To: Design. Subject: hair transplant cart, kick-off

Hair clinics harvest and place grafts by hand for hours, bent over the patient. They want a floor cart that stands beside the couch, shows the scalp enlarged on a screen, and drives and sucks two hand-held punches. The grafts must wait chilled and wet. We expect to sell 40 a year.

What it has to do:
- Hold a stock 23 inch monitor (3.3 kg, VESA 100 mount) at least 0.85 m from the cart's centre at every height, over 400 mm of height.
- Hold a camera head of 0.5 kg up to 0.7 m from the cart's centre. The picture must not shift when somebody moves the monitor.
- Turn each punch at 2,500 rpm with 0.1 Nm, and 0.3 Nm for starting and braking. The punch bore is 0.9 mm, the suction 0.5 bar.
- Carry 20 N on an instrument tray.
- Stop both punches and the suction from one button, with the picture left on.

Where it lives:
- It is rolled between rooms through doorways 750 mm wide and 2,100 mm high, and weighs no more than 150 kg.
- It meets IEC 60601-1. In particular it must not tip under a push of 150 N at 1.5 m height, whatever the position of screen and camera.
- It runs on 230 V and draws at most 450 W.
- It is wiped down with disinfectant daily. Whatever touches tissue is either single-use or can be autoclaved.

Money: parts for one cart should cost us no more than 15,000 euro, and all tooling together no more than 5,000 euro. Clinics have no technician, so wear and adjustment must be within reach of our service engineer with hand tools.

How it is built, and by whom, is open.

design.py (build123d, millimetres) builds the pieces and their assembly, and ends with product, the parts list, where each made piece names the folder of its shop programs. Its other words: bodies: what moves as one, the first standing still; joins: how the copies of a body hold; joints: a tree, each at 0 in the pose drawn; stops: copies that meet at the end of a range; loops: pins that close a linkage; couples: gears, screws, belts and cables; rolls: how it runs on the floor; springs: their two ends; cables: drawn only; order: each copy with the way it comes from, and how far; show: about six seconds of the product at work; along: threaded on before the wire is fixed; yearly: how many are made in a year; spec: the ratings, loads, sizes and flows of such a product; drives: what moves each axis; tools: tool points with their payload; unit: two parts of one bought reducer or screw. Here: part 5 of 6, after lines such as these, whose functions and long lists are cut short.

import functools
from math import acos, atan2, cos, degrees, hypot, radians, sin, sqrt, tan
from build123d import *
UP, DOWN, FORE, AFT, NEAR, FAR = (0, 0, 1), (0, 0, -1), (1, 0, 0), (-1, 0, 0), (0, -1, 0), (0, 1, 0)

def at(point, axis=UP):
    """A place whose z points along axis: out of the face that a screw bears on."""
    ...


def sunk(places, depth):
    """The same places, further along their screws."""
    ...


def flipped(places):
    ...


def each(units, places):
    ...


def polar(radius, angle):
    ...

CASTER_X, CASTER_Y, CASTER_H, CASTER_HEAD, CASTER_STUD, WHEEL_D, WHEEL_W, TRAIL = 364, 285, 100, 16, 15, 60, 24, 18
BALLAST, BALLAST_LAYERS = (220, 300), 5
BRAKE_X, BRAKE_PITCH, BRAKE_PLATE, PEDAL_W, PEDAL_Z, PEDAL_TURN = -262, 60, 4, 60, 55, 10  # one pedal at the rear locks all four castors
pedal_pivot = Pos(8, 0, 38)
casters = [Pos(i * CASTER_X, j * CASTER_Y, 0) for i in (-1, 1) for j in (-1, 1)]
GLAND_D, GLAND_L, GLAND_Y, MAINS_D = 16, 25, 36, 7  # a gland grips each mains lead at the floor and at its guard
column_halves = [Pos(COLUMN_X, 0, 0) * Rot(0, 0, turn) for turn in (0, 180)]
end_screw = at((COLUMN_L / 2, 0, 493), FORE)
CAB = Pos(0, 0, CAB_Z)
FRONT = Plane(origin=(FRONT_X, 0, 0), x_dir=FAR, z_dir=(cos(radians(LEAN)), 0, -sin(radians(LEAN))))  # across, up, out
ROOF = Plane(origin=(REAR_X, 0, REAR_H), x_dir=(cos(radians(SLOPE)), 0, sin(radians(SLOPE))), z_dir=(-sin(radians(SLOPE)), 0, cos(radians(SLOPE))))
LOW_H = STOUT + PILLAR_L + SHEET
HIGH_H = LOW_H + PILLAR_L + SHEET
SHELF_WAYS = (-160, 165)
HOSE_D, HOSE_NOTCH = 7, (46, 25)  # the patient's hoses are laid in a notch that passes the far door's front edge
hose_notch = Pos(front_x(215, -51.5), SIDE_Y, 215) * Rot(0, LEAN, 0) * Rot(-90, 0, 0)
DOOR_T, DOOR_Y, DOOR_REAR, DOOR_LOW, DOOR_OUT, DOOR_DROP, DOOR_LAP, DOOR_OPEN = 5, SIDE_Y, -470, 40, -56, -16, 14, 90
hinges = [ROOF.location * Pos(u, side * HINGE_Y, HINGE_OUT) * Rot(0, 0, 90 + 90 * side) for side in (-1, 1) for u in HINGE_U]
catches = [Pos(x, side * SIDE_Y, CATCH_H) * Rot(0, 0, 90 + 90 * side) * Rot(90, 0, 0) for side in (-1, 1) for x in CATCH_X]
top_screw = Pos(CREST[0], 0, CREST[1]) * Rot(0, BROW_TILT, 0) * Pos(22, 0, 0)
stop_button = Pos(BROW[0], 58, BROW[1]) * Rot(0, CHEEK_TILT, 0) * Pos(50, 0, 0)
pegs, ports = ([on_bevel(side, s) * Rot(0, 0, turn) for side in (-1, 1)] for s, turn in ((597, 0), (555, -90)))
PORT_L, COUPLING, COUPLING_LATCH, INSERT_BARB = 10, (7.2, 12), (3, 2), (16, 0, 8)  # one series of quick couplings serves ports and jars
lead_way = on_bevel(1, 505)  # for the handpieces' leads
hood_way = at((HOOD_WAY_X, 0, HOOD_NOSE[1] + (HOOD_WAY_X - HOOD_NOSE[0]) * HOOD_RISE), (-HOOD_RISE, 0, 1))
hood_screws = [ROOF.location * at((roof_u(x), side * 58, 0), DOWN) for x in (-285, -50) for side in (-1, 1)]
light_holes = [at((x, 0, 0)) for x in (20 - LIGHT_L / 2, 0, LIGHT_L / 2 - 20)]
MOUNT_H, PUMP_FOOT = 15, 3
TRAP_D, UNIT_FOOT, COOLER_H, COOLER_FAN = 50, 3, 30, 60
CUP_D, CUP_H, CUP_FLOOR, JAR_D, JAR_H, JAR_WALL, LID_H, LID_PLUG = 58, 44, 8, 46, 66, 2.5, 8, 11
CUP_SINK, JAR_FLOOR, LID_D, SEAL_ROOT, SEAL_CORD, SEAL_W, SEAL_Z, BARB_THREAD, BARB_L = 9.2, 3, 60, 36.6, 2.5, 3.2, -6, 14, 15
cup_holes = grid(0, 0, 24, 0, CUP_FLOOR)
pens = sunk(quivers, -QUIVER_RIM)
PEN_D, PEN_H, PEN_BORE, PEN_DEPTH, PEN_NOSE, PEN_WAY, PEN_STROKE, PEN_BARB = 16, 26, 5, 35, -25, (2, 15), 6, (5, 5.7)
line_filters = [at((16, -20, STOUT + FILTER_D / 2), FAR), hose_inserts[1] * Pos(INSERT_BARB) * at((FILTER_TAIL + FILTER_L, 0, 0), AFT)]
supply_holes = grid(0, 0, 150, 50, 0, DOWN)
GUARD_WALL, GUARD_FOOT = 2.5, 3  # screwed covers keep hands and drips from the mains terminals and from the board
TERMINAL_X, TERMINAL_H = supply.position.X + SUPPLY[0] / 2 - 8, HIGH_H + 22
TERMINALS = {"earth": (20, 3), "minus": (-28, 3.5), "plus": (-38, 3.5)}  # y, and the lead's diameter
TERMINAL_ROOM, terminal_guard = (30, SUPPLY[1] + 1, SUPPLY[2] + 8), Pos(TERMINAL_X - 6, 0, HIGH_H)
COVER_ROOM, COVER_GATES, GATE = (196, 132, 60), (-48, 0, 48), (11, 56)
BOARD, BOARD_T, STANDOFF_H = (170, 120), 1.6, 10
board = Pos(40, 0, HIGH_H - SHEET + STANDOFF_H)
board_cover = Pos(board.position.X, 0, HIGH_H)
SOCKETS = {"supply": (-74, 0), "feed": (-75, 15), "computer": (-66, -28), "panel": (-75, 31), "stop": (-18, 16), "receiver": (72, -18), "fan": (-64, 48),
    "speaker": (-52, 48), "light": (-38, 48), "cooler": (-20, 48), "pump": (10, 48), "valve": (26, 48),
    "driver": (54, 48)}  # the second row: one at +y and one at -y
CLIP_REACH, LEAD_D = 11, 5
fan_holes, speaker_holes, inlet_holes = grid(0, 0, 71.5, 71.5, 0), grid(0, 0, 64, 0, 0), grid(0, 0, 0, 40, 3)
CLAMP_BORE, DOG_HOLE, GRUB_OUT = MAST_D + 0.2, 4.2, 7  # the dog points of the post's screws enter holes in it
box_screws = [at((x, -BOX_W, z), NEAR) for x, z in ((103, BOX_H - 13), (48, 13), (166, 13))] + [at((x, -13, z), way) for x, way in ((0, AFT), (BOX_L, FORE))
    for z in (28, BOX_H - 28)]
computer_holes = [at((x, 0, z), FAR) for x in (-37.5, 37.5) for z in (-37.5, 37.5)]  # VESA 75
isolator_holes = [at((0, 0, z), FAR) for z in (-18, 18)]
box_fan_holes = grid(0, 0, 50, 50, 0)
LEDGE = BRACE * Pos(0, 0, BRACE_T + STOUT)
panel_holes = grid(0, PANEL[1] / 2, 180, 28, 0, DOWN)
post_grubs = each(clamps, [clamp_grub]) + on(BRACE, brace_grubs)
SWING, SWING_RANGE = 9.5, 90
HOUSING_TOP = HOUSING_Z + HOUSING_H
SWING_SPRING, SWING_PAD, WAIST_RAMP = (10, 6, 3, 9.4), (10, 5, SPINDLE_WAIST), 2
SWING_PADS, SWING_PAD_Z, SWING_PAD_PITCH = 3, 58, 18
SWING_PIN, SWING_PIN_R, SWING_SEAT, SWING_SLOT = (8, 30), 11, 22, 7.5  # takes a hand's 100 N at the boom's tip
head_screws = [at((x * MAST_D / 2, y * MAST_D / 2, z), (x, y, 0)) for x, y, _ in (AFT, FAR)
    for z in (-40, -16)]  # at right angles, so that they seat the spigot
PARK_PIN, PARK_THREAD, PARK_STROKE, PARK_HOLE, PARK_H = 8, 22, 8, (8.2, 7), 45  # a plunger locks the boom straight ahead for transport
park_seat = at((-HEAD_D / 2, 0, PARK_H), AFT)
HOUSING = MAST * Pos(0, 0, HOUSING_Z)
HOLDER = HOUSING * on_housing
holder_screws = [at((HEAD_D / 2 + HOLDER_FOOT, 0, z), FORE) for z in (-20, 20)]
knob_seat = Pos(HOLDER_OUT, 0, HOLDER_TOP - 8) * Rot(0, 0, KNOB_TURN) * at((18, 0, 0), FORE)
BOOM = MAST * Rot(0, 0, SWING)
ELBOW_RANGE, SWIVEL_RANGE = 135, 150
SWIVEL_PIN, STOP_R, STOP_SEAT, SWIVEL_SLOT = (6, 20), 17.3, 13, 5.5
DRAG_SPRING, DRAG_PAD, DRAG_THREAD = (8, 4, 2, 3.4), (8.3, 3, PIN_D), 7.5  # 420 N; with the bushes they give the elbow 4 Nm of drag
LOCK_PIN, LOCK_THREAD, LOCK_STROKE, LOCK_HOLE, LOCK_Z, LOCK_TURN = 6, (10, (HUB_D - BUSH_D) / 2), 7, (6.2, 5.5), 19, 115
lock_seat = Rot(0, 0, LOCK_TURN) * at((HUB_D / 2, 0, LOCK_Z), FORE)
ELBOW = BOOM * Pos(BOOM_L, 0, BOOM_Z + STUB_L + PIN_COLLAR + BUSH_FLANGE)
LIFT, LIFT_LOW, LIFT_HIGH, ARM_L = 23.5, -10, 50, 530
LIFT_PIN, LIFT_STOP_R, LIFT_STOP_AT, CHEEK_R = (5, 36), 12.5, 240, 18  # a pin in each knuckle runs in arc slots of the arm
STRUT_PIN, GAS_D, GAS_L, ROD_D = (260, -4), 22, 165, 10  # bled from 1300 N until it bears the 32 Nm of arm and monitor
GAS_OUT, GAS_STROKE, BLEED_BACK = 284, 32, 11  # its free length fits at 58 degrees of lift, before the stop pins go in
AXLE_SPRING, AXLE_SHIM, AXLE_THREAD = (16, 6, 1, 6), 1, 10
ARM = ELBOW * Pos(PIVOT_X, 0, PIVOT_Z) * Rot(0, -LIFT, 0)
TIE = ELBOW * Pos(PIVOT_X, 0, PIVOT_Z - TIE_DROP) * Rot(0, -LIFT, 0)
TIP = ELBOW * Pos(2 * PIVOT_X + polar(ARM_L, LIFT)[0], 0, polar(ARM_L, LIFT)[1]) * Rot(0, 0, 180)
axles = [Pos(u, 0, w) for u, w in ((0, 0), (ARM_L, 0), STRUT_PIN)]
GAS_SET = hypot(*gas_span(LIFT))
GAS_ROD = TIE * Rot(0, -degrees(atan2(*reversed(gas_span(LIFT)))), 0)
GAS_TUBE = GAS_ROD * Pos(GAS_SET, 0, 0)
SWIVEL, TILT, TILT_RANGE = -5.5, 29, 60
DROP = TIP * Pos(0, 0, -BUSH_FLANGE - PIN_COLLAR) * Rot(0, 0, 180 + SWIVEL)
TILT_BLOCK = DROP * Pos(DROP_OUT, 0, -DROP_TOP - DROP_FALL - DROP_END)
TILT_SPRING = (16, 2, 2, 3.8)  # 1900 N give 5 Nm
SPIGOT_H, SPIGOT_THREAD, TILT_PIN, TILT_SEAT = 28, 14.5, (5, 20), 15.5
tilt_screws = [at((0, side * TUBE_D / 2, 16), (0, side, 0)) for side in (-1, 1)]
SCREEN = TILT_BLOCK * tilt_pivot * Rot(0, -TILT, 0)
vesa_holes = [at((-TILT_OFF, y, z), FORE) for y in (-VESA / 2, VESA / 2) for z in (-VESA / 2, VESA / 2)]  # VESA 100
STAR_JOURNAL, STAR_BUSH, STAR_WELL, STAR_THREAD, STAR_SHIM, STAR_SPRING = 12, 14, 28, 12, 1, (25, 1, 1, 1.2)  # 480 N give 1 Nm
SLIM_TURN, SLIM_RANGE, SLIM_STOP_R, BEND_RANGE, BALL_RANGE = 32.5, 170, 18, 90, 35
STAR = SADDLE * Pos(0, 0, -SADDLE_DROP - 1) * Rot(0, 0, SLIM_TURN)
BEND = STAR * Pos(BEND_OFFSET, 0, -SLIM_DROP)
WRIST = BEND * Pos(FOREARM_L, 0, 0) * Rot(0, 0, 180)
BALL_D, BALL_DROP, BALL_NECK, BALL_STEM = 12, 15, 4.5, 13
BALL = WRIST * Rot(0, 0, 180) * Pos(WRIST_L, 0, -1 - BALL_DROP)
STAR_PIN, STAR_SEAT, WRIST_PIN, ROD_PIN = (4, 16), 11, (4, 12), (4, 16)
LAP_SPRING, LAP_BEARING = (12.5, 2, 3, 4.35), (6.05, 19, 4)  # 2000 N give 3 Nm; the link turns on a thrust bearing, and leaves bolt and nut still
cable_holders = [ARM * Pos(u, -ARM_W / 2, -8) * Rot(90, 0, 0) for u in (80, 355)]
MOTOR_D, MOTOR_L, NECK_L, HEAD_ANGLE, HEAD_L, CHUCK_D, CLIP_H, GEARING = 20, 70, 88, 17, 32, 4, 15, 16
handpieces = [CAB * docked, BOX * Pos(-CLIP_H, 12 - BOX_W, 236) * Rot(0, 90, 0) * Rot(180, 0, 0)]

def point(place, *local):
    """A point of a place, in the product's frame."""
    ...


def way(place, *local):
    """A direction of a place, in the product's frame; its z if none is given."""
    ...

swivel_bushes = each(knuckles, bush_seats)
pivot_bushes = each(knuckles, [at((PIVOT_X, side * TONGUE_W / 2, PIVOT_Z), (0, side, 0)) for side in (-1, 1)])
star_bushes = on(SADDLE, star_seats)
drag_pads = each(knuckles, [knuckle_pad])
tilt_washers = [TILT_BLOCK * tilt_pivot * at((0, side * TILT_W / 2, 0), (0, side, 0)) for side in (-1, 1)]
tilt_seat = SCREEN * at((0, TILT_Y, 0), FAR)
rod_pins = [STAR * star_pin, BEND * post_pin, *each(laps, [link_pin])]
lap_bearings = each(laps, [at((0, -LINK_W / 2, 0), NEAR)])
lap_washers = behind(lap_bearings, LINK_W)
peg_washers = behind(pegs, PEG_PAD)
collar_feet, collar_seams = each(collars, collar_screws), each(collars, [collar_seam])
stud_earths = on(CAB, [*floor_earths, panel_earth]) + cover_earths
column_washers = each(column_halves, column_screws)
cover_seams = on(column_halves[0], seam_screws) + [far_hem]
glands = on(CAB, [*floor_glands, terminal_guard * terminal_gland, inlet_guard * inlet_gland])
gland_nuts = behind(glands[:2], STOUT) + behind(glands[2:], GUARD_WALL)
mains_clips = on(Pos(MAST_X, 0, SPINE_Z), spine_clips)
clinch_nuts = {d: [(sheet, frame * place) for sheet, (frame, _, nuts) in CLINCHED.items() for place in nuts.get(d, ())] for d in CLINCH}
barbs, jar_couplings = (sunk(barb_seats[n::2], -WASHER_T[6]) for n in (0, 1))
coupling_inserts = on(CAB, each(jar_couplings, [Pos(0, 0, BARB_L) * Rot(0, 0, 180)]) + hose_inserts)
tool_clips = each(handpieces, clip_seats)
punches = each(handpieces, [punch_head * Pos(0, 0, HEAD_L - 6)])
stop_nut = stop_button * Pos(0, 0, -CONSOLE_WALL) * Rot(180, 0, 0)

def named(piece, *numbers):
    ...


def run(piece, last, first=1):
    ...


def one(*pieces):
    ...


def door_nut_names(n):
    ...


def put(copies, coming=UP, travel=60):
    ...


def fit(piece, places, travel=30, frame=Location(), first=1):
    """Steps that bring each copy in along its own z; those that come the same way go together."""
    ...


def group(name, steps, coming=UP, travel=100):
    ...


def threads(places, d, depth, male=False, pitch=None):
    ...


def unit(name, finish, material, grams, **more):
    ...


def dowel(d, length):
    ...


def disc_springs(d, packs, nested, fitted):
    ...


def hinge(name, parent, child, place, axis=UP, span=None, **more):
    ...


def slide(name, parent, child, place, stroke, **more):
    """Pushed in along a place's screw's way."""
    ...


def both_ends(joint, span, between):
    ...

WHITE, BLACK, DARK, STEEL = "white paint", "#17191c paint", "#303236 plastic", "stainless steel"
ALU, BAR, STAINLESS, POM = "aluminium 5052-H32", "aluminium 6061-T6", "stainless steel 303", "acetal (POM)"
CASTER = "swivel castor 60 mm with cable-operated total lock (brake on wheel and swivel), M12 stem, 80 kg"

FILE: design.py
HINGE, CATCH = "one-way torque hinge 100 mm, 4 Nm, opens 90 degrees, falls shut over the last 20", "turn button catch with wave spring, M5"
BEARING, BALL_HEAD = "ball bearing 6007-2RS 35 x 62 x 14", "friction ball joint 12 mm, 0.8 Nm"
GAS = f"gas spring 10/22, 1300 N with bleed valve, stroke {GAS_STROKE}, {GAS_OUT} between eyes of 8"
PARK = "indexing plunger with spring and rest position, M16 x 1.5, hardened pin 8 mm"
LOCK = "mini indexing plunger with spring and rest position, M10, hardened pin 6 mm"
MOTOR = "brushless motor 24 V 50 W 40000 rpm with Hall sensors, ISO 3964 micromotor"
CONTRA = "contra-angle gearbox 16:1 with hollow spindle, spring collet 4 mm and suction spigot"
BRAKE = "central brake pedal for four castors, with push-push catch and four Bowden cables, plate 80 x 80"
CLINCH_NUT = {3: "Small clinch nut", 4: "Clinch nut", 5: "Large clinch nut"}
STOP = "emergency stop button 22 mm, 2 NC, 24 V 6 A"
BOUGHT = {
    "Caster stem": unit(CASTER, "zinc steel", "steel", 200, threads=threads([at((0, 0, CASTER_H + CASTER_STUD))], 12, CASTER_STUD, True)),
    "Caster fork": unit(CASTER, "zinc steel", "steel", 240), "Caster wheel": unit(CASTER, "grey plastic", "polyurethane", 120),
    "Brake case": unit(BRAKE, "zinc steel", "steel", 620), "Brake pedal": unit(BRAKE, "zinc steel", "steel", 220),
    "Column washer": unit("wide washer 4.3 x 15 x 1.25", STEEL, "stainless steel 304", 1.6),
    "Top washer": unit("wide washer 4.3 x 20 x 1.25", STEEL, "stainless steel 304", 3),
    "Cover insert": {"bought": "INSERT M5x8"}, "Hem stud": {"bought": "STUD M4x16", "finish": WHITE},
    "Earth washer": unit("serrated washer DIN 6798, M5", "zinc steel", "spring steel", 0.3),
    "Earth lug": unit("crimp ring terminal M5, 1.5 mm2", "tin", "copper", 1),
    "Lead clip": unit("P-clip for 5 mm cable", "black plastic", "PA6", 0.5),
    "Mains clip": unit("P-clip for 7 mm cable", "black plastic", "PA6", 0.7),
    "Gland nut": unit("lock nut M16 x 1.5 for a gland", "grey plastic", "PA6", 1, threads=threads([at((0, 0, 5))], GLAND_D, 5)),
    "Coupling insert": unit("elbow insert for the quick hose couplings, with O-ring and barb for 4 mm bore, single-use", "white plastic", POM, 1.5),
    "Line filter": unit("single-use in-line suction filter, hydrophobic 0.2 micron, with a catch of 8 ml, for 4 mm bore", "clear", "PP", 4),
    "Strainer": unit("single-use mesh basket 22 x 52 for a tissue trap, 100 micron", "white plastic", "PP", 3),
    "Lid seal": unit("O-ring 36 x 2.5, silicone 50 Shore A", "red rubber", "silicone", 0.7),
    "Jar coupling": unit("quick hose coupling M6 with thumb latch, for 4 mm bore", STEEL, "stainless steel 316", 12,
        threads=threads([at((0, 0, 0))], 6, BARB_THREAD, True)),
    "Implanter barb": unit("hose barb M5 for 4 mm bore, with sealing coat", STEEL, "stainless steel 316", 3, threads=threads([at((0, 0, 0))], *PEN_BARB, True)),
    "Needle": unit("single-use needle 18 G x 13, thin wall, short bevel, Luer hub", "pink plastic", "PP", 0.4),
    "Quiver": unit("autoclavable tube 12 x 54 with rim", "clear", "PP", 2),
    "Post screw": unit("set screw with dog point ISO 4028, M6 x 10", "blackened steel", "steel", 1.5, threads=threads([at((0, 0, 0))], 6, GRUB_OUT, True)),
    "Cord connector": unit("moulded cord connector IEC 60320 C13, 250 V 10 A", "black plastic", "PVC", 25),
    "Transformer": unit("medical isolating transformer 230 V 600 VA, toroidal, with thermal fuse", "black plastic", "steel", 5200),
    "Grommet": unit("grommet for a 30 mm hole in 2 mm sheet", "black rubber", "rubber EPDM", 5),
    "Small grommet": unit("grommet for a 20 mm hole in 3 mm sheet", "black rubber", "rubber EPDM", 3),
    "Post plug": unit("ribbed plug for tube 25 x 2", "black plastic", "HDPE", 3),
    "Pedal receiver": unit("radio receiver for two foot switches, 5 V", "green plastic", "ABS", 25),
    "Pedal": unit("wireless medical foot switch, IPX8, with its own cell", "blue plastic", "ABS", 380),
    "Rubber mount": unit("rubber mount 15 x 15, M4", "black rubber", "rubber NR", 8,
        threads=threads([at((0, 0, 0))], 4, 6, True) + threads([at((0, 0, MOUNT_H + 10))], 4, 10, True)),
    "Pump": unit("oil-free diaphragm vacuum pump 24 V 36 W, 15 l/min, with silencer", "aluminium", "aluminium", 1100),
    "Trap": unit("vacuum regulator with trap bowl and hydrophobic filter", "clear", "PC", 220),
    "Pinch valve": unit("solenoid pinch valve 24 V 5 W for 7 mm tube, normally closed", "black plastic", "steel", 240),
    "Cooler": unit("thermoelectric cooler 24 V 30 W with heat sink, fan, thermistor and thermostat", "aluminium", "aluminium", 340,
        threads=threads(sunk(cup_holes, CUP_FLOOR - COOLER_H), 4, 8)),
    "Hose barb": unit("hose barb M6 for 4 mm bore", STEEL, "stainless steel 316", 4, threads=threads([at((0, 0, 0))], 6, BARB_THREAD, True)),
    "Power supply": unit("medical power supply 100-240 V to 24 V 16 A, 400 W", "aluminium", "aluminium", 1050, threads=threads(supply_holes, 4, 8)),
    "Motor driver": unit("brushless motor driver 24 V 5 A with Hall inputs and brake", "blue plastic", "aluminium", 110),
    "Fan": unit("fan 80 x 25, 24 V 2 W", "black plastic", "PBT", 85, threads=threads(fan_holes, 4, 10)),
    "Box fan": unit("fan 60 x 15, 24 V 1.5 W, 25 m3/h", "black plastic", "PBT", 45, threads=threads(box_fan_holes, 4, 10)),
    "Speaker": unit("loudspeaker 50 mm, 8 ohm 3 W", "black plastic", "steel", 70, threads=threads(speaker_holes, 3, 6)),
    "Mains inlet": unit("IEC 60320 C14 inlet with switch, filter and two fuses T4A, 250 V 6 A", "black plastic", "PA6", 90),
    "Light strip": unit("LED light strip 24 V 5 W in aluminium channel", "#ffd9a0 plastic", "aluminium", 110, threads=threads(light_holes, 4, 6)),
    "Stop button": unit(STOP, "#e8541c plastic", "PA6", 50, threads=threads([at((0, 0, 0))], 22, 14, True, 1)),
    "Stop button nut": unit(STOP, "black plastic", "PA6", 3, threads=threads([at((0, 0, 8))], 22, 8, False, 1)),
    "Suction port": unit("bulkhead quick hose coupling M10 with thumb latch, for 4 mm bore, self-sealing until its insert is in", STEEL, "stainless steel 316", 14,
        threads=threads([at((0, 0, 0))], 10, 12, True)),
    "Knob": unit("knurled knob M5 x 22", "black plastic", "PA6", 7, threads=threads([at((0, 0, 0))], 5, 22, True)),
    "Hinge leaf": unit(HINGE, STEEL, "stainless steel 304", 130), "Hinge flap": unit(HINGE, STEEL, "stainless steel 304", 150),
    "Catch stud": unit(CATCH, STEEL, "stainless steel 304", 9, threads=threads([at((0, 0, 0))], 5, 8, True)),
    "Catch button": unit(CATCH, STEEL, "stainless steel 304", 12),
    "Vision computer": unit("computer 24 V 45 W with fins, fan socket, Ethernet and video capture, VESA 75", "black paint", "aluminium", 1100,
        threads=threads(computer_holes, 4, 9)),
    "Network isolator": unit("passive medical Ethernet isolator, 4 kV, IEC 60601-1, two RJ45", "grey plastic", "PC", 45, threads=threads(isolator_holes, 4, 8)),
    "Touch panel": unit("15 inch medical touch panel computer with handle, Ethernet, RS-232 and USB, 100-240 V 35 W, double insulated", "#e6e0cf plastic", "ABS",
        3400, threads=threads(panel_holes, 4, 9)),
    "Glasses transmitter": unit("wireless video transmitter for see-through glasses, USB 5 V", "white plastic", "ABS", 40),
    "Sleeve knob": unit("star knob 32 mm, M5 x 12", "#1f9d55 plastic", "PA6", 12, threads=threads([at((0, 0, 0))], 5, 12, True)),
    "Holder insert": {"bought": "INSERT M5x8"},
    "Park plunger": unit(PARK, "blackened steel", "steel", 42, threads=threads([at((0, 0, 0))], 16, PARK_THREAD, True)),
    "Park pin": unit(PARK, "black plastic", "steel", 30),
    "Lock plunger": unit(LOCK, "blackened steel", "steel", 7, threads=threads([at((0, 0, 0))], *LOCK_THREAD, True)),
    "Lock pin": unit(LOCK, "black plastic", "steel", 8),
    "Swing spring": disc_springs(*SWING_SPRING), "Drag spring": disc_springs(*DRAG_SPRING), "Tilt spring": disc_springs(*TILT_SPRING),
    "Star spring": disc_springs(*STAR_SPRING), "Lap spring": disc_springs(*LAP_SPRING), "Axle spring": disc_springs(*AXLE_SPRING),
    "Star shim": unit("shim ring DIN 988, 12 x 18 x 1", "steel", "steel", 1.1), "Axle shim": unit("shim ring DIN 988, 8 x 14 x 1", "steel", "steel", 0.8),
    "Lap bearing": unit("needle thrust bearing AXK 0619 with two washers AS 0619, 6 x 19 x 4", "steel", "bearing steel 100Cr6", 5),
    "Audio jack": unit("moulded jack socket 3.5 mm on its lead", "black plastic", "PVC", 5),
    "Bearing outer ring": unit(BEARING, "steel", "steel", 105), "Bearing inner ring": unit(BEARING, "steel", "steel", 50),
    "Swivel bush": unit("flanged bush 20 x 24 x 15, sintered bronze", "bronze", "sintered bronze", 18),
    "Pivot bush": unit("flanged wrapped bush ISO 3547, 8 x 10 x 7.5", "bronze", "phosphor bronze", 2),
    "Star bush": unit("flanged wrapped bush ISO 3547, 12 x 14 x 12", "bronze", "phosphor bronze", 5),
    "Circlip": unit("circlip DIN 471, 35 x 1.5", "blackened steel", "spring steel", 4, flexible=True),
    "Swing stop": dowel(*SWING_PIN), "Swivel stop": dowel(*SWIVEL_PIN), "Lift stop": dowel(*LIFT_PIN), "Tilt stop": dowel(*TILT_PIN),
    "Star stop": dowel(*STAR_PIN),
    "Wrist stop": dowel(*WRIST_PIN), "Rod pin": unit("spring pin ISO 8752, 4 x 16", "steel", "spring steel", 1),
    "Gas spring tube": unit(GAS, "black paint", "steel", 190), "Gas spring rod": unit(GAS, "chrome", "steel", 90),
    "Monitor": unit("23 inch monitor 1080p, 24 V 25 W, VESA 100", "#232427 plastic", "ABS", 3300, threads=threads(vesa_holes, 4, 10)),
    "Warning label": unit("self-adhesive label 140 x 20 x 0.5, printed on its back: do not lean on the screen", "#f2c500 plastic", "PC", 1.7),
    "Rod clip": unit("cable clip for 10 mm rod", "black rubber", "rubber EPDM", 3),
    "Ball socket": unit(BALL_HEAD, STEEL, "aluminium", 10, threads=threads([at((0, 0, BALL_DROP))], 5, 8)),
    "Ball stud": unit(BALL_HEAD, STEEL, "stainless steel 304", 9, threads=threads([at((0, 0, -BALL_STEM))], 4, 10, True)),
    "Camera": unit("autofocus camera 1080p, 50 x zoom, with three-step LED light, USB 5 V, 1/4-20", "#5d7f9f paint", "aluminium", 140,
        threads=threads([at((0, 0, 0))], 6.35, 8)),
    "Camera screw": unit("camera screw 1/4-20", "black plastic", "steel", 6, threads=threads([at((0, 0, 0))], 6.35, 10, True)),
    "Cable tie": unit("cable tie 4.8 x 250", "black plastic", "PA6", 1.3, flexible=True),
    "Cable holder": unit("self-adhesive cable holder 22 mm", "black plastic", "PA6", 2),
    "Mains plug": unit("moulded mains plug BS 1363, fused 5 A", "black plastic", "PVC", 45),
    "Tool clip": unit("spring tool clip 20 mm", "black paint", "spring steel", 4, flexible=True),
    "Micromotor": unit(MOTOR, "#23272e paint", "steel", 62), "Micromotor rotor": unit(MOTOR, "steel", "steel", 22),
    "Contra-angle": unit(CONTRA, STEEL, "stainless steel 304", 55), "Contra-angle input": unit(CONTRA, "steel", "steel", 9),
    "Contra-angle spindle": unit(CONTRA, STEEL, "steel", 5),
}

LAP_STACK = ("Lap bearing", "Lap bolt", "Lap washer", "Lap spring", "Lap nut")
BODIES = {
    "frame": one("Base plate"),
    "brake pedal": one("Brake pedal"), "park pin": one("Park pin"), "lock pin": one("Lock pin"),
    **{f"plunger {n}": [f"Plunger-{n}", f"Stylet-{n}"] for n in (1, 2)},
    **{f"caster fork {n}": named("Caster fork", n) for n in (1, 2, 3, 4)},
    **{f"caster wheel {n}": named("Caster wheel", n) for n in (1, 2, 3, 4)},
    **{f"catch {n}": named("Catch button", n) for n in (1, 2, 3, 4)},
    **{f"{side} door": [f"Door-{n}", f"Door strip-{n}", *run("Door screw", 4 * n, 4 * n - 3), *door_nut_names(n)]
        + [f"{piece}-{k}" for piece in ("Hinge flap", "Hinge backing") for k in (2 * n - 1, 2 * n)]
        + run("Strip screw", 4 * n, 4 * n - 3) + run("Strip washer", 4 * n, 4 * n - 3)
        for n, side in ((1, "left"), (2, "right"))},
    "boom": one("Spindle", "Circlip", "Keeper key", "Swing stop", "Boom riser", "Boom beam", "Boom stub", "Swivel pin", "Pin keeper", "Keeper screw", "Saddle",
        "Saddle cap")
    + run("Bearing inner ring", 2) + run("Swivel stop", 2) + run("Saddle screw", 2) + run("Star bush", 2) + run("Cable tie", 4),
    **{name: [f"Knuckle-{n}", f"Knuckle cap-{n}", f"Drag pad-{n}", f"Drag spring-{n}", f"Drag screw-{n}", f"Tie pin-{n}", f"Lift stop-{n}", f"{lock}-1"]
        + [f"{piece}-{k}" for piece in ("Swivel bush", "Pivot bush", "Friction washer") for k in (2 * n - 1, 2 * n)]
        for n, name, lock in ((1, "elbow", "Lock plunger"), (2, "tip", "Blanking screw"))},
    "lift arm": one("Lift arm", "Strut axle") + run("Axle", 2) + run("Axle shim", 3) + run("Axle spring", 2) + run("Axle washer", 3) + run("Axle screw", 3)
    + run("Spring spacer", 2) + run("Cable holder", 2),
    "tie": one("Tie"), "gas tube": one("Gas spring tube"), "gas rod": one("Gas spring rod"),
    "drop tube": one("Drop tube", "Tilt block", "Tilt stop", "Audio jack") + ["Swivel pin-2", "Swivel stop-3", "Keeper key-2", "Pin keeper-2", "Keeper screw-2"]
    + run("Tilt block screw", 2) + run("Tilt washer", 2) + named("Cable tie", 5, 6),
    "monitor": one("Monitor", "Warning label", "Monitor plate", "Tilt bolt", "Tilt seat washer", "Tilt spring", "Tilt nut") + run("Monitor screw", 4),
    "upper rod": one("Star hub", "Star stop", "Star shim", "Star spring", "Star keeper", "Star screw", "Upper rod", "Bend post", "Bend disc", *LAP_STACK)
    + run("Rod pin", 2) + run("Rod clip", 2),
    "fore rod": one("Fore rod") + run("Link end", 2) + named("Rod pin", 3, 4) + named("Rod clip", 3, 4),
    "wrist": one("Wrist", "Ball socket", "Ball screw", "Wrist stop", "Wrist disc") + [f"{piece}-2" for piece in LAP_STACK],
    "camera": one("Ball stud", "Camera hanger", "Hanger nut", "Camera", "Camera screw"),
    **{f"punch {n}": [f"Contra-angle spindle-{n}", f"Punch-{n}"] for n in (1, 2)},
    **{f"rotor {n}": [f"Micromotor rotor-{n}", f"Contra-angle input-{n}"] for n in (1, 2)},
}

JOINS = [
    *[["Spine-1", flange_, "weld"] for flange_ in run("Flange", 2)], ["Mast-1", "Flange-3", "weld"],  # MIG fillets all round
    *[[a, b, "weld"] for a, b in zip(one("Spindle", "Boom riser", "Boom beam", "Boom stub"), one("Boom riser", "Boom beam", "Boom stub", "Swivel pin"))],
    ["Swivel pin-2", "Drop tube-1", "weld"],  # TIG
    *[[f"Cover block-{n}", "Base cover-1", "glue"] for n in (1, 2, 3, 4)],
    *[[f"Cover insert-{n}", f"Cover block-{n}", "press"] for n in (1, 2, 3, 4)],  # melted in with a hot tip
    *[[grommet_, sheet_, "snap"] for grommet_, sheet_ in zip(run("Grommet", 9) + run("Small grommet", 2),
            one("Column cap", "Lower shelf", "Lower shelf", "Upper shelf", "Upper shelf", "Box chassis", "Box chassis", "Hood", "Box chassis", "Floor", "Console"))],
    *[[insert_, socket_, "snap"] for insert_, socket_ in zip(named("Coupling insert", 1, 2, 4), run("Jar coupling", 2) + ["Suction port-2"])],
    *[[fastener, sheet_, "press"] for fastener, sheet_ in zip(run("Collar nut", 2) + one("Collar standoff", "Hem stud") + run("Cover earth stud", 2),
            named("Collar", 1, 2, 2) + one("Column cover", "Column cover", "Service cover"))],
    ["Warning label-1", "Monitor-1", "glue"],
    ["Pedal receiver-1", "Receiver pod-1", "glue"], ["Glasses transmitter-1", "Touch panel-1", "glue"], ["Roof nut-1", "Roof-1", "press"],
    ["Post plug-1", "Post-1", "press"], ["Holder insert-1", "Sleeve holder-1", "press"], ["Coupling insert-3", "Floor-1", "rests"],
    *[[standoff_, "Upper shelf-1", "press"] for standoff_ in run("Standoff", 6)],
    *[[f"{CLINCH_NUT[d]}-{n}", f"{sheet}-1", "press"] for d, nuts in clinch_nuts.items() for n, (sheet, _) in enumerate(nuts, 1)],
    ["Cord connector-1", "Mains inlet-1", "press"],  # a plug, held by its contacts
    *[join for n in (1, 2) for join in (
        [f"Pedal-{n}", "Floor-1", "rests"], [f"Graft jar-{n}", f"Cold cup-{n}", "rests"], [f"Strainer-{n}", f"Graft jar-{n}", "rests"],
        [f"Quiver-{n}", "Lower shelf-1", "rests"], [f"Implanter-{n}", f"Quiver-{n}", "rests"], [f"Stylet-{n}", f"Plunger-{n}", "glue"],
        [f"Needle-{n}", f"Implanter-{n}", "press"],  # pushed on its Luer cone by hand
        [f"Depth guard-{n}", f"Needle-{n}", "press"],  # pushed on the hub by hand, like a needle's cap
        [f"Jar lid-{n}", f"Graft jar-{n}", "rests"],  # its O-ring grips the jar, and the vacuum draws it down
        [f"Mast clamp-{n}", "Mast-1", "clamp"], [f"Bearing outer ring-{n}", "Swing housing-1", "press"], [f"Bearing inner ring-{n}", "Spindle-1", "press"],
        [f"Knuckle cap-{n}", f"Knuckle-{n}", "press"], [f"Tie pin-{n}", f"Knuckle-{n}", "press"], [f"Lift stop-{n}", f"Knuckle-{n}", "press"],
        [f"Star bush-{n}", "Saddle-1", "press"], [f"Keeper key-{n}", f"Swivel pin-{n}", "press"],
        [f"Rod clip-{n}", "Upper rod-1", "clamp"], [f"Rod clip-{n + 2}", "Fore rod-1", "clamp"],
        [f"Contra-angle-{n}", f"Micromotor-{n}", "press"],  # the latch of ISO 3964, which a hand pulls apart
        [f"Punch-{n}", f"Contra-angle spindle-{n}", "press"],  # gripped by the spring collet, and changed for each patient
    )],
    *[join for n in (1, 2, 3, 4) for join in ([f"Swivel bush-{n}", f"Knuckle-{(n + 1) // 2}", "press"], [f"Pivot bush-{n}", f"Knuckle-{(n + 1) // 2}", "press"],
            [f"Tool clip-{n}", f"Micromotor-{(n + 1) // 2}", "clamp"])],
    *[[stop_, seat, "press"] for stop_, seat in zip(one("Swing stop", "Tilt stop", "Star stop", "Wrist stop") + run("Swivel stop", 3),
            one("Spindle", "Tilt block", "Star hub", "Wrist") + named("Swivel pin", 1, 1, 2))],
    *[[pin, piece, "press"] for pin, *pieces in zip(run("Rod pin", 4), one("Star hub", "Bend post") + run("Link end", 2),
            one("Upper rod", "Upper rod", "Fore rod", "Fore rod")) for piece in pieces],
    ["Circlip-1", "Spindle-1", "snap"],  # spread with pliers into its groove
    # the ties are left loose round the cables, which slide in them
    *[[tie_, tube_, "tie"] for tie_, tube_ in zip(run("Cable tie", 6), one("Boom riser", "Boom beam", "Boom beam", "Boom beam", "Drop tube", "Drop tube"))],
    *[[holder_, "Lift arm-1", "glue"] for holder_ in run("Cable holder", 2)],
    ["Saddle cap-1", "Boom beam-1", "clamp"], ["Saddle-1", "Boom beam-1", "clamp"],
]

SPANS = {"swing": (-SWING_RANGE, SWING_RANGE), "elbow": (-ELBOW_RANGE, ELBOW_RANGE), "lift": (LIFT_LOW - LIFT, LIFT_HIGH - LIFT),
    "swivel": (-SWIVEL_RANGE, SWIVEL_RANGE), "tilt": (-TILT, TILT_RANGE - TILT), "camera swivel": (-SLIM_RANGE, SLIM_RANGE), "bend": (-BEND_RANGE, BEND_RANGE),
    "wrist": (-BEND_RANGE, BEND_RANGE), "door": (0, DOOR_OPEN)}
ASIDE = {"swing": -60}  # the camera arm clear of the cabinet
JOINTS = [
    hinge("swing", "frame", "boom", BOOM * Pos(0, 0, HOUSING_TOP), UP, SPANS["swing"], holds_by=["Swing pad-1", "Spindle-1"]),
    slide("park", "frame", "park pin", HOUSING * park_seat, PARK_STROKE, holds_by=one("Park plunger", "Park pin"), after={"swing": -SWING}),
    hinge("elbow", "boom", "elbow", ELBOW, UP, SPANS["elbow"], holds_by=["Drag pad-1", "Swivel pin-1"]),
    slide("elbow lock", "elbow", "lock pin", ELBOW * lock_seat, LOCK_STROKE, holds_by=one("Lock plunger", "Lock pin")),
    hinge("lift", "elbow", "lift arm", ARM, NEAR, SPANS["lift"],
        holds_by=["Friction washer-1", "Lift arm-1"]),  # the gas spring bears the weight, four such washers under disc springs the rest
    hinge("tip", "lift arm", "tip", ARM * axles[1], NEAR), hinge("tie", "elbow", "tie", TIE, NEAR),
    hinge("gas spring eye", "lift arm", "gas tube", GAS_TUBE, NEAR),
    {"name": "gas spring", "type": "slide", "on": "gas tube", "moves": "gas rod", "at": point(GAS_TUBE, -GAS_L, 0, 0), "axis": way(GAS_ROD, *AFT),
        "range": [GAS_OUT - GAS_STROKE - GAS_SET, GAS_OUT - GAS_SET]},
    hinge("swivel", "tip", "drop tube", TIP, UP, SPANS["swivel"], holds_by=["Drag pad-2", "Swivel pin-2"]),
    hinge("tilt", "drop tube", "monitor", SCREEN, NEAR, SPANS["tilt"], holds_by=["Tilt washer-1", "Monitor plate-1"]),
    hinge("camera swivel", "boom", "upper rod", STAR, UP, SPANS["camera swivel"], holds_by=["Star shim-1", "Star bush-2"], after=ASIDE),
    hinge("bend", "upper rod", "fore rod", BEND, NEAR, SPANS["bend"], holds_by=["Bend disc-1", "Link end-1"], after=ASIDE),
    hinge("wrist", "fore rod", "wrist", WRIST, FAR, SPANS["wrist"], holds_by=["Wrist disc-1", "Link end-2"]),
    {"name": "head", "type": "ball", "on": "wrist", "moves": "camera", "at": point(BALL), "axis": list(UP),
        "range": {"tilt": [-BALL_RANGE, BALL_RANGE], "lean": [-BALL_RANGE, BALL_RANGE], "turn": [-180, 180]}, "holds_by": ["Ball socket-1", "Ball stud-1"]},
    *[hinge(f"catch {n}", "frame", f"catch {n}", CAB * place, holds_by=[f"Catch stud-{n}", f"Catch button-{n}"]) for n, place in enumerate(catches, 1)],
    *[hinge(f"{side} door", "frame", f"{side} door", CAB * hinges[n - 1], AFT, SPANS["door"], holds_by=[f"Hinge leaf-{n}", f"Hinge flap-{n}"],
            after={f"catch {n}": 90, f"catch {n + 1}": 90}) for n, side in ((1, "left"), (3, "right"))],
    hinge("brake", "frame", "brake pedal", Pos(BRAKE_X, 0, 0) * pedal_pivot, NEAR, (0, PEDAL_TURN), holds_by=one("Brake case", "Brake pedal")),

    *[hinge(f"caster {n}", "frame", f"caster fork {n}", place * Pos(0, 0, CASTER_H - CASTER_HEAD - 3), holds_by=[f"Caster stem-{n}", f"Caster fork-{n}"])
        for n, place in enumerate(casters, 1)],
    *[hinge(f"wheel {n}", f"caster fork {n}", f"caster wheel {n}", place * Pos(-TRAIL, 0, WHEEL_D / 2), FAR, holds_by=[f"Caster fork-{n}", f"Caster wheel-{n}"])
        for n, place in enumerate(casters, 1)],
    *[slide(f"plunger {n}", "frame", f"plunger {n}", CAB * place * Pos(0, 0, PEN_H - 4), PEN_STROKE) for n, place in enumerate(pens, 1)],
    *[hinge(f"punch {n}", "frame", f"punch {n}", place) for n, place in enumerate(punches, 1)],
    *[hinge(f"rotor {n}", "frame", f"rotor {n}", place * Pos(MOTOR_L / 2, 0, 0), FORE) for n, place in enumerate(handpieces, 1)],
]
STOPS = [
    *both_ends("brake", (0, PEDAL_TURN), one("Brake pedal", "Brake case")), *both_ends("park", (0, PARK_STROKE), one("Park pin", "Park plunger")),
    *both_ends("elbow lock", (0, LOCK_STROKE), one("Lock pin", "Lock plunger")),
    *[stop_ for n in (1, 2) for stop_ in both_ends(f"plunger {n}", (0, PEN_STROKE), [f"Plunger-{n}", f"Implanter barb-{n}"])],
    *both_ends("swing", SPANS["swing"], ["Swing stop-1", "Mast head-1"]), *both_ends("lift", SPANS["lift"], ["Lift stop-1", "Lift arm-1"]),
    *[{"joint": "elbow", "at": end, "between": [pin, "Knuckle-1"]} for end, pin in zip(SPANS["elbow"], named("Swivel stop", 2, 1))],
    *both_ends("swivel", SPANS["swivel"], ["Swivel stop-3", "Knuckle-2"]), *both_ends("tilt", SPANS["tilt"], ["Tilt stop-1", "Monitor plate-1"]),
    *both_ends("camera swivel", SPANS["camera swivel"], ["Star stop-1", "Saddle-1"]),
    *both_ends("bend", SPANS["bend"], ["Bend post-1", "Link end-1"]), *both_ends("wrist", SPANS["wrist"], ["Wrist stop-1", "Link end-2"]),
    *[stop_ for n, side in ((1, "left"), (2, "right")) for stop_ in (
        {"joint": f"{side} door", "at": 0, "between": [f"Door-{n}", f"{side.title()} side-1"]},
        {"joint": f"{side} door", "at": DOOR_OPEN, "between": [f"Hinge flap-{2 * n}", f"Hinge leaf-{2 * n}"]})],
]


def clinched(sheet):
    """Steps that lay a sheet on the press, and set its nuts."""
    ways = {}
    for d, nuts in clinch_nuts.items():
        for n, (host, place) in enumerate(nuts, 1):
            if host == sheet:
                ways.setdefault(tuple(round(v, 4) for v in way(place)), []).append(f"{CLINCH_NUT[d]}-{n}")
    return [put(one(sheet)), *[put(copies, coming, 12) for coming, copies in ways.items()]]


def earth_steps(n):
    """A stud of its own for each earth lead; the washer's teeth go through the paint."""
    inward, stud = way(stud_earths[n - 1]), (run("Earth stud", 5) + run("Cover earth stud", 2))[n - 1]
    return [put([stud], [-v for v in inward], 30), *[put(named(piece, n), inward, 24) for piece in ("Earth washer", "Earth nut", "Earth lug", "Lug nut")]]


def gland_steps(n):
    return [put(named("Gland", n), way(glands[n - 1]), 20), put(named("Gland nut", n), way(gland_nuts[n - 1]), 80)]


def knuckle_steps(n):
    pair = slice(2 * n - 2, 2 * n)
    return [put(named("Knuckle", n)), *fit("Swivel bush", swivel_bushes[pair], 45, first=2 * n - 1), *fit("Pivot bush", pivot_bushes[pair], first=2 * n - 1),
        *fit("Friction washer", pivot_bushes[pair], first=2 * n - 1)]


def swivel_steps(n):
    """What retains and brakes a knuckle on its pin."""
    return ([put(named(piece, n), UP, 40) for piece in ("Keeper key", "Pin keeper", "Keeper screw", "Knuckle cap")]
        + [put(named(piece, n), way(drag_pads[n - 1]), 30) for piece in ("Drag pad", "Drag spring", "Drag screw")])


def lap_steps(n):
    """The bolt of a friction joint; its lock nut presses the disc springs, and sets the drag."""
    head, nut = way(lap_bearings[n - 1]), way(lap_washers[n - 1])
    return [put(named(piece, n), coming, 40) for piece, coming in zip(LAP_STACK, (head, head, nut, nut, nut))]


def axle_steps(n):
    axle_, spring = (named("Axle", n), ["Axle spring"]) if n < 3 else (one("Strut axle"), [])
    return [put(axle_, way(ARM, *NEAR), 50), *[put(named(piece, n), way(ARM, *FAR), 30) for piece in ("Axle shim", *spring, "Axle washer", "Axle screw")]]


def implanter_steps(n):
    plunger_ = group(f"plunger {n}", [put(named("Plunger", n)), put(named("Stylet", n), DOWN, 10), put(named("Plunger spring", n), DOWN, 90)], UP, 80)
    return group(f"implanter {n}", [put(named("Implanter", n)), *plunger_, put(named("Implanter barb", n), FORE, 15), put(named("Needle", n), DOWN, 30),
            put(named("Depth guard", n), DOWN, 30)], UP, 60)


def door_steps(n):
    out, inward = (NEAR, FAR) if n == 1 else (FAR, NEAR)
    pair, four = (lambda piece: named(piece, 2 * n - 1, 2 * n)), (lambda piece: run(piece, 4 * n, 4 * n - 3))
    hinges_ = [put([f"Hinge leaf-{k}", f"Hinge flap-{k}"], out, 50) for k in (2 * n - 1, 2 * n)]
    return group(f"door {n}", [put(named("Door", n)), put(named("Door strip", n), out), *hinges_,
            put(four("Door screw") + four("Strip screw"), out, 30), put(pair("Hinge backing") + four("Strip washer"), inward, 30),
            put(door_nut_names(n), inward, 30)], out)


def handpiece_steps(n):
    along = way(handpieces[n - 1], *FORE)
    steps = [put([f"Micromotor-{n}", f"Micromotor rotor-{n}"]), put([f"Contra-angle-{n}", f"Contra-angle input-{n}", f"Contra-angle spindle-{n}"], along, 50),
        *fit("Punch", punches[n - 1 : n], first=n)]
    return group(f"handpiece {n}", steps, way(handpieces[n - 1]), 80)


OUT, ROOF_UP, BACK = list(FRONT.z_dir), list(ROOF.z_dir), way(SCREEN, *FORE)
ORDER = [
    put(one("Base plate")),
    *[put([f"Caster stem-{n}", f"Caster fork-{n}", f"Caster wheel-{n}"], DOWN) for n in (1, 2, 3, 4)],
    put(one("Brake case", "Brake pedal"), DOWN), put(run("Brake screw", 4) + run("Lead clip", 6, 3), DOWN, 30), put(run("Lead clip screw", 6, 3), DOWN, 30),
    *group("spine", [put(one("Flange")), put(one("Spine")), put(["Flange-2"])]),
    put(run("Base bolt", 4), UP, 110), *[put([copy], DOWN) for copy in run("Ballast", BALLAST_LAYERS)], put(run("Base nut", 4), DOWN, 30),
    put(one("Transformer"), UP, 80), put(one("Transformer screw"), UP, 90), *fit("Mains clip", mains_clips), *fit("Lead clip screw", mains_clips, first=7),
    put(run("Earth washer", 10, 8), UP, 20), put(run("Earth lug", 10, 8), UP, 20), put(run("Earth screw", 3), UP, 30),
    *group("base cover", [put(one("Base cover")), put(run("Cover block", 4), DOWN, 200), put(run("Cover insert", 4), DOWN, 30)], UP, 620),
    put(run("Cover screw", 4), DOWN, 30),
    *group("collar", [*group("near collar", [put(one("Collar")), put(one("Collar nut"), FORE, 12)]),
            *group("far collar", [put(["Collar-2"]), put(["Collar nut-2"], AFT, 12), put(one("Collar standoff"), NEAR, 12)], FAR, 240),
            *fit("Seam screw", collar_seams)], UP, 520),
    put(run("Earth washer", 14, 11), UP, 20), put(run("Collar screw", 4), UP, 30),
    *group("column cap", clinched("Column cap"), UP, 140), put(one("Grommet"), UP, 20), *group("floor", [*clinched("Floor"), *gland_steps(1), *gland_steps(2)]),
    *group("mast", [put(["Flange-3"]), put(one("Mast"))]), put(run("Mast bolt", 4)), put(run("Mast nut", 4), DOWN, 40),
    {"group": "column cover", "steps": [*clinched("Column cover"), put(one("Hem stud"), NEAR, 30), put(["Column washer-5"], FAR, 20),
            put(["Column washer-6"], FAR, 20), *earth_steps(6)]},
    {"put": ["@column cover"], "path": [[0, -18, 0], [60, -60, 0]]},
    *[{"put": [copy], "path": [[0, 20, 0], [0, 0, 60], [0, 240, 0]]} for copy in ("Column washer-7", "Hem nut-1")],
    *group("service cover", [put(one("Service cover")), *earth_steps(7)], FAR, 230),
    *fit("Column washer", column_washers), *fit("Column screw", column_washers), *fit("Seam screw", cover_seams, first=3),
    *[step for n in (1, 2, 3, 4) for step in earth_steps(n)], put(one("Small grommet"), UP, 30),
    *group("pod", [put(one("Receiver pod")), put(one("Pedal receiver"), UP, 80)], DOWN, 60), put(run("Pod screw", 2), UP, 30),
    *fit("Column end screw", each(column_halves, [end_screw])),
    put(run("Rubber mount", 8), UP, 30), put(run("Pump", 2)), put(run("Pump nut", 8), UP, 30), put(run("Pedal", 2)),
    put(["Line filter-1", "Coupling insert-3"]),
    put(run("Pillar", 4)), put(run("Pillar screw", 2), DOWN, 30), put(named("Pillar screw", 3, 4), DOWN, 120),
    *group("lower shelf", [*clinched("Lower shelf"), put(named("Grommet", 2, 3), UP, 20), put(run("Trap", 2), UP, 110),
            put(run("Pinch valve", 2) + run("Cooler", 2)), put(run("Unit screw", 12), UP, 30), put(run("Cold cup", 2)),
            put(run("Cup screw", 4), UP, 70)], UP, 760),
    put(run("Graft jar", 2)), put(run("Strainer", 2), UP, 70),
    *[step for n in (1, 2) for step in group(f"lid {n}", [put(named("Jar lid", n)), put(named("Lid seal", n), DOWN, 40),
            put(named("Barb seal", 2 * n - 1, 2 * n), UP, 10), put(named("Hose barb", n) + named("Jar coupling", n), UP, 25)], UP, 40)],
    put(run("Coupling insert", 2), UP, 20), put(run("Quiver", 2)), *implanter_steps(1), *implanter_steps(2), put(run("Pillar", 8, 5)),
    *group("upper shelf", [*clinched("Upper shelf"), put(named("Grommet", 4, 5), UP, 20), put(run("Standoff", 6), DOWN, 30), put(one("Power supply")),
            put(run("Supply screw", 4), DOWN, 30), put(one("Controller")), put(run("Board screw", 6), UP, 30),
            put(run("Motor driver", 2) + run("Lead clip", 2)), put(run("Unit screw", 16, 13) + run("Lead clip screw", 2), UP, 30),
            *group("terminal guard", [put(one("Terminal guard")), *gland_steps(3)], UP, 60), put(one("Board cover"), UP, 70),
            put(run("Guard screw", 4), UP, 70)], UP, 500),
    put(run("Pillar nut", 4), UP, 30),
    *group("left side", [*clinched("Left side"), put(one("Jamb"), FAR), put(named("Skin screw", 7, 8), NEAR, 30),
            *group("front strut", clinched("Front strut"), [-v for v in OUT], 60), put(named("Skin screw", 11, 13), OUT, 30)], NEAR, 260),
    put(run("Skin screw", 3), NEAR, 30), put(run("Roof bow", 2), FAR, 260), put(named("Bow screw", 1, 3), ROOF_UP, 30),
    *group("right side", [*clinched("Right side"), put(["Jamb-2"], NEAR), put(named("Skin screw", 9, 10), FAR, 30)], FAR, 160),
    put(run("Skin screw", 6, 4), FAR, 30), put(named("Skin screw", 12, 14), OUT, 30), put(named("Bow screw", 2, 4), ROOF_UP, 30),
    *group("rear panel", [*clinched("Rear panel"), *earth_steps(5), put(run("Fan", 2) + run("Speaker", 2), FORE), put(one("Mains inlet"), AFT, 70),
            *group("inlet guard", [put(one("Inlet guard")), *gland_steps(4)], FORE, 60),
            put(run("Fan screw", 8) + run("Fitting screw", 6) + run("Inlet guard screw", 2), AFT, 30)], AFT, 110),
    put(run("Panel screw", 6), AFT, 30),
    *group("roof", [put(one("Roof")), put(one("Roof nut"), way(top_screw, *DOWN), 20), put(run("Light strip", 2), [-v for v in ROOF_UP]),
            put(run("Light screw", 6), ROOF_UP, 30), put(one("Hood"), ROOF_UP), put(["Grommet-8"], way(hood_way), 20),
            *fit("Hood screw", hood_screws)], UP, 480),
    put(run("Panel screw", 12, 7), ROOF_UP, 30),
    *group("console", [put(one("Console")), *fit("Stop button", [stop_button], 60), *fit("Stop button nut", [stop_nut], 36),
            *fit("Small grommet", [lead_way], first=2), *fit("Peg", pegs),
            *fit("Peg washer", peg_washers, 20), *fit("Peg nut", peg_washers, 20), *fit("Suction port", ports, 40), *fit("Port nut", flipped(ports), 24)],
        ROOF.x_dir, 180),
    *fit("Top washer", [top_screw]), *fit("Top screw", [top_screw], 60), put(one("Console screw"), OUT, 30),
    put(one("Dock"), OUT), put(run("Knob", 2), OUT, 30),
    put(one("Tray bracket"), OUT), put(named("Knob", 3, 4) + run("Bracket screw", 4), OUT, 30), put(one("Tray"), OUT, 80), put(one("Tray bolt"), NEAR, 80),
    put(one("Tray nut"), FAR, 30),
    *door_steps(1), *door_steps(2), put(run("Hinge screw", 8), ROOF_UP, 30),
    *[put([f"Catch stud-{n}", f"Catch button-{n}"], way(place), 30) for n, place in enumerate(catches, 1)],
    put(run("Mast clamp", 2), UP, 150), put(run("Clamp screw", 2), FAR, 40),
    *group("box", [*clinched("Box chassis"), put(["Grommet-6"], DOWN, 20), put(named("Grommet", 7, 9), UP, 20),
            put(one("Vision computer", "Network isolator"), NEAR, 110), put(run("Computer screw", 6), FAR, 30),
            {"put": one("Box fan"), "path": [[0, 0, 25], [0, -100, 0]]}, put(run("Box fan screw", 4), DOWN, 30)], NEAR),
    put(run("Chassis screw", 4), NEAR, 110), *group("box cover", clinched("Box cover"), NEAR, 110), *fit("Box screw", box_screws),
    put(one("Post"), UP, 90), *fit("Post screw", post_grubs[:2], 20),
    *group("panel", [put(one("Panel brace")), put(one("Panel ledge")), put(run("Brace screw", 2), UP, 30), put(one("Touch panel")),
            put(run("Touch panel screw", 4), DOWN, 30), put(one("Glasses transmitter"), way(LEDGE, *NEAR), 30), put(one("Cable bin"), way(LEDGE, *NEAR)),
            put(run("Bin screw", 2), DOWN, 30)], UP, 160),
    *fit("Post screw", post_grubs[2:], 16, first=3),
    put(one("Post plug"), UP, 40),
    *group("boom", [
        put(one("Spindle")), put(one("Boom riser")), put(one("Boom beam"), way(BOOM, *FORE)), put(one("Boom stub")), put(one("Swivel pin")),
        put(run("Swivel stop", 2), UP, 20),
        *group("housing", [put(one("Swing housing")), put(["Bearing outer ring-1", "Bearing inner ring-1"], DOWN),
                put(["Bearing outer ring-2", "Bearing inner ring-2"])], DOWN, 140),
        put(one("Circlip"), DOWN), put(one("Swing stop"), DOWN), put(one("Mast head"), DOWN), put(run("Housing screw", 4), DOWN, 30),
        *[put(run(piece, SWING_PADS), FAR, 40) for piece in ("Swing pad", "Swing spring", "Swing drag screw")],
        put(one("Park plunger", "Park pin"), AFT, 40)], UP, 80),
    *fit("Head screw", head_screws, 25),
    *group("sleeve holder", [put(one("Sleeve holder")), *[put(one(piece), way(HOLDER * knob_seat), 20) for piece in ("Holder insert", "Sleeve knob")]],
        way(HOLDER, *FORE), 30),
    *fit("Holder screw", holder_screws, 30, HOLDER),
    *group("lift", [
        put(one("Lift arm")), put(one("Gas spring tube", "Gas spring rod"), way(ARM, *DOWN), 50), put(run("Spring spacer", 2), way(ARM, *DOWN), 50), *axle_steps(3),
        *group("root knuckle", knuckle_steps(1), way(ARM, *AFT), 60), *axle_steps(1),
        *group("tie", [*knuckle_steps(2), put(one("Tie"), way(ARM, *AFT), 40), put(["Tie pin-2"], way(ARM, *NEAR), 40)], way(ARM, *FORE), 60), *axle_steps(2),
        put(one("Tie pin"), way(ARM, *NEAR), 40),  # with the arm raised past its stop, where the gas spring is at its free length
        put(run("Lift stop", 2), way(ARM, *NEAR), 50)], UP, 90),  # 70 N at the tip bring the arm down for these
    *swivel_steps(1), put(one("Lock plunger", "Lock pin"), way(ELBOW * lock_seat), 20),
    *group("drop tube", [put(one("Drop tube")), put(["Swivel pin-2"]), put(["Swivel stop-3"], UP, 20), put(one("Tilt block"), DOWN),
            *fit("Tilt block screw", tilt_screws, 30, TILT_BLOCK)], DOWN, 90),
    *swivel_steps(2), put(one("Blanking screw"), way(TIP * lock_seat), 20),  # both knuckles are one piece, and the tip's needs no lock
    *fit("Tilt washer", tilt_washers),
    *group("monitor", [put(one("Monitor")), put(one("Warning label"), way(SCREEN, *AFT), 20), put(one("Monitor plate"), BACK),
            put(run("Monitor screw", 4), BACK, 30)], way(DROP, *AFT), 80),
    put(one("Tilt bolt"), way(SCREEN, *NEAR), 70), *[put(one(piece), way(tilt_seat), 30) for piece in ("Tilt stop", "Tilt seat washer", "Tilt spring", "Tilt nut")],
    *group("camera arm", [
        put(one("Saddle")), *fit("Star bush", star_bushes, 50), *group("star hub", [put(one("Star hub")), put(one("Star stop"), UP, 20)], DOWN, 40),
        *[put(one(piece)) for piece in ("Star shim", "Star spring", "Star keeper", "Star screw")],
        put(one("Upper rod"), DOWN, 30), put(run("Rod clip", 2), DOWN, 260), put(one("Bend post"), DOWN, 30),
        *fit("Rod pin", rod_pins[:2], 20), put(one("Bend disc"), way(BEND, *NEAR), 20),
        *group("fore rod", [put(one("Link end")), put(one("Fore rod"), way(BEND, *FORE), 30), put(named("Rod clip", 3, 4), way(BEND, *FORE), 140),
                put(["Link end-2"], way(BEND, *FORE), 30), *fit("Rod pin", rod_pins[2:], 20, first=3)], way(BEND, *NEAR), 30),
        *lap_steps(1),
        *group("wrist", [put(one("Wrist")), put(one("Wrist stop"), way(WRIST, *NEAR), 20), put(one("Wrist disc"), way(WRIST, *NEAR), 20),
                put(one("Ball socket", "Ball stud"), DOWN, 30), put(one("Ball screw"), UP, 30),
                *group("camera", [put(one("Camera")), put(one("Camera hanger")), put(one("Camera screw"), UP, 30)], DOWN, 30),
                put(one("Hanger nut"), DOWN, 12)], way(WRIST, *FAR), 30),
        *lap_steps(2)], DOWN, 50),
    put(one("Saddle cap")), put(run("Saddle screw", 2), UP, 40),
    *fit("Tool clip", tool_clips), *fit("Dock clip screw", tool_clips[:2]), *fit("Box clip screw", tool_clips[2:]),
    *handpiece_steps(1), *handpiece_steps(2),
    *fit("Cable holder", cable_holders), {"put": run("Cable tie", 6), "in_place": "tied"}, put(one("Audio jack"), DOWN),
    put(["Coupling insert-4"], way(coupling_inserts[3]), 20), put(["Line filter-2"], FAR, 30), put(run("Mains plug", 2), FORE), put(one("Cord connector"), AFT),
]


# Supply rails
#   230 V, 2.5 A: cord, inlet (switch, two fuses T4A, filter), isolating transformer on the base plate, power supply; the terminals of inlet and
#     supply lie under screwed guards. Primary and secondary lead are each gripped by a gland in their guard, a gland in the floor and a clip on
#     the spine. The earth core ends on a stud of its own in the floor; three more studs there take one lead each, to rear panel, base plate and
#     power supply. From the base plate a lead goes to each column cover, and toothed washers bond the collar.
#   The touch panel has a cord of its own, and no conductor in common with the 24 V side: its RS-232 is isolated on the controller, and its
#     Ethernet, in unshielded leads, by the network isolator. Over RS-232 it sets and reads speed, vacuum and cooling. Over Ethernet it sets
#     the camera's zoom, focus and light through the vision computer, hands it speed and vacuum for the monitor, and gets the video for the glasses.
#   24 V, 16 A, from the power supply to the controller: the vision computer, and through it monitor and box fan (3 A, fused 5 A); all else (11 A, fused 15 A).
#     Fan, light and cooler of a channel share a fuse of 3 A.
#   24 V switched, 8 A: relay K1 on the controller, whose coil runs through a fuse of 0.5 A and both contacts of the stop button. It feeds
#     each motor driver (fused 5 A), and each pump with its valve (fused 3 A).
#   5 V, 0.3 A, from the controller's regulator: processor, thermistors, vacuum sensors, pedal receiver.
#     The computer's USB feeds the camera, and the touch panel's the glasses transmitter.
# Loads, one of each for each of the two channels
#   Micromotor (2 A, 5 A peak) and its Hall sensors: motor driver, 8-core lead; the driver brakes it. Driver: 6-core lead (supply, speed, direction, tacho).
#   Pump (1.5 A), pinch valve (0.2 A), cooler (1.3 A, with thermistor), light strip (0.2 A): a MOSFET each. Fan (0.1 A): always on.
#   Loudspeaker: the computer's amplifier, through the controller. The joints of boom and camera arm are set by hand, and have no encoders.
# Suction, in silicone hose 4 x 7: punch, dip tube, strainer, graft jar, pinch valve, trap, pump. The console's ports serve the implanters from
#   the traps: needle, pen with finger vent, line filter, insert, port. A channel either cuts or places, and its port stays shut until the implanter
#   is plugged in for placing, as the far one is here. A thin hose takes each trap's vacuum to its sensor on the controller.
# For each patient: punches, needles, strainers, the punches' hoses, and the implanters' hoses with filter and insert are new; jars, lids,
#   contra-angles, implanters, depth guards and quivers are autoclaved. The line filter keeps blood from port and built-in hose. The hoses
#   are pushed on barbs, and pass no closed hole and no valve.
def leg(body, frame, *spots):
    """Points of a cable in a frame, some with a direction after them."""
    return [[body, point(frame, *spot[:3]), way(frame, *spot[3]) if len(spot) > 3 else None] for spot in spots]


def inside(*spots):
    return leg("frame", CAB, *spots)


def outside(*spots):
    return leg("frame", Location(), *spots)


def cable(d, finish, *legs):
    """Where a point has no direction, the cable runs smoothly between its neighbours."""
    stations = [station for stretch in legs for station in stretch]
    spots = [Vector(station[1]) for station in stations]
    for n, station in enumerate(stations):
        if station[2] is None:
            chords = [b - a for a, b in zip(spots[max(n - 1, 0) : n + 1], spots[max(n - 1, 0) + 1 : n + 2])]
            station[2] = list(sum((chord.normalized() / sqrt(chord.length) for chord in chords), Vector()).normalized())
    return {"d": d, "finish": finish, "through": stations}


def socket(name, side=1):
    x, y = SOCKETS[name]
    return leg("frame", CAB * board, (x, side * y, BOARD_T + 9, UP))


def through(x, turn, *heights, going=DOWN):
    """Through the grommets at x, in the lane at that angle; without an angle, in their middle."""
    dx, dy = (0, 0) if turn is None else polar(8.5, turn)
    return inside(*[(x + dx, dy, h, going) for h in heights])


def gate(end, side, h, going=None, aside=0):
    """Through the board cover's rear (-1) or front (1) end, at a height over the shelf."""
    return leg("frame", CAB * board_cover, (end * (COVER_ROOM[0] + GUARD_WALL) / 2, COVER_GATES[side + 1] + aside, h, going or (end, 0, 0)))


def terminal(name, going):
    """Up from a terminal of the power supply and through its guard, or down the same way."""
    return inside(*[(TERMINAL_X, TERMINALS[name][0], h, going) for h in (TERMINAL_H, HIGH_H + TERMINAL_ROOM[2] + GUARD_WALL)][:: going[2]])


def along(place, *heights):
    """Along a place's z, from one height to the next."""
    return leg("frame", place, *[(0, 0, z, UP if heights[-1] > heights[0] else DOWN) for z in heights])


def at_insert(n, going):
    return leg("frame", coupling_inserts[n], (*INSERT_BARB, going))


def at_filter(n, z):
    return leg("frame", CAB * line_filters[n], (0, 0, z, UP))


def clipped(n):
    """Through a clip on the spine: the primary lead runs to the transformer, and the secondary from it."""
    return leg("frame", mains_clips[n], *[(x, CLIP_REACH, MAINS_D / 2 + 1, FORE) for x in (-5, 5)])


def in_notch(n):
    return leg("frame", CAB * hose_notch, *[(0, (HOSE_D + 1) * n, z, UP) for z in (-4, DOOR_T + 1)])


REAR_WAY, FRONT_WAY = SHELF_WAYS
OVER, UNDER = (HIGH_H + 14, HIGH_H - 12), (LOW_H + 10, LOW_H - 12)
BARB_H = barbs[0].position.Z + BARB_L
RUBBER, GREY, HOSE, EARTH = "black rubber", "#b9b9b4 plastic", "#e8ecec plastic", "#9bb81f plastic"
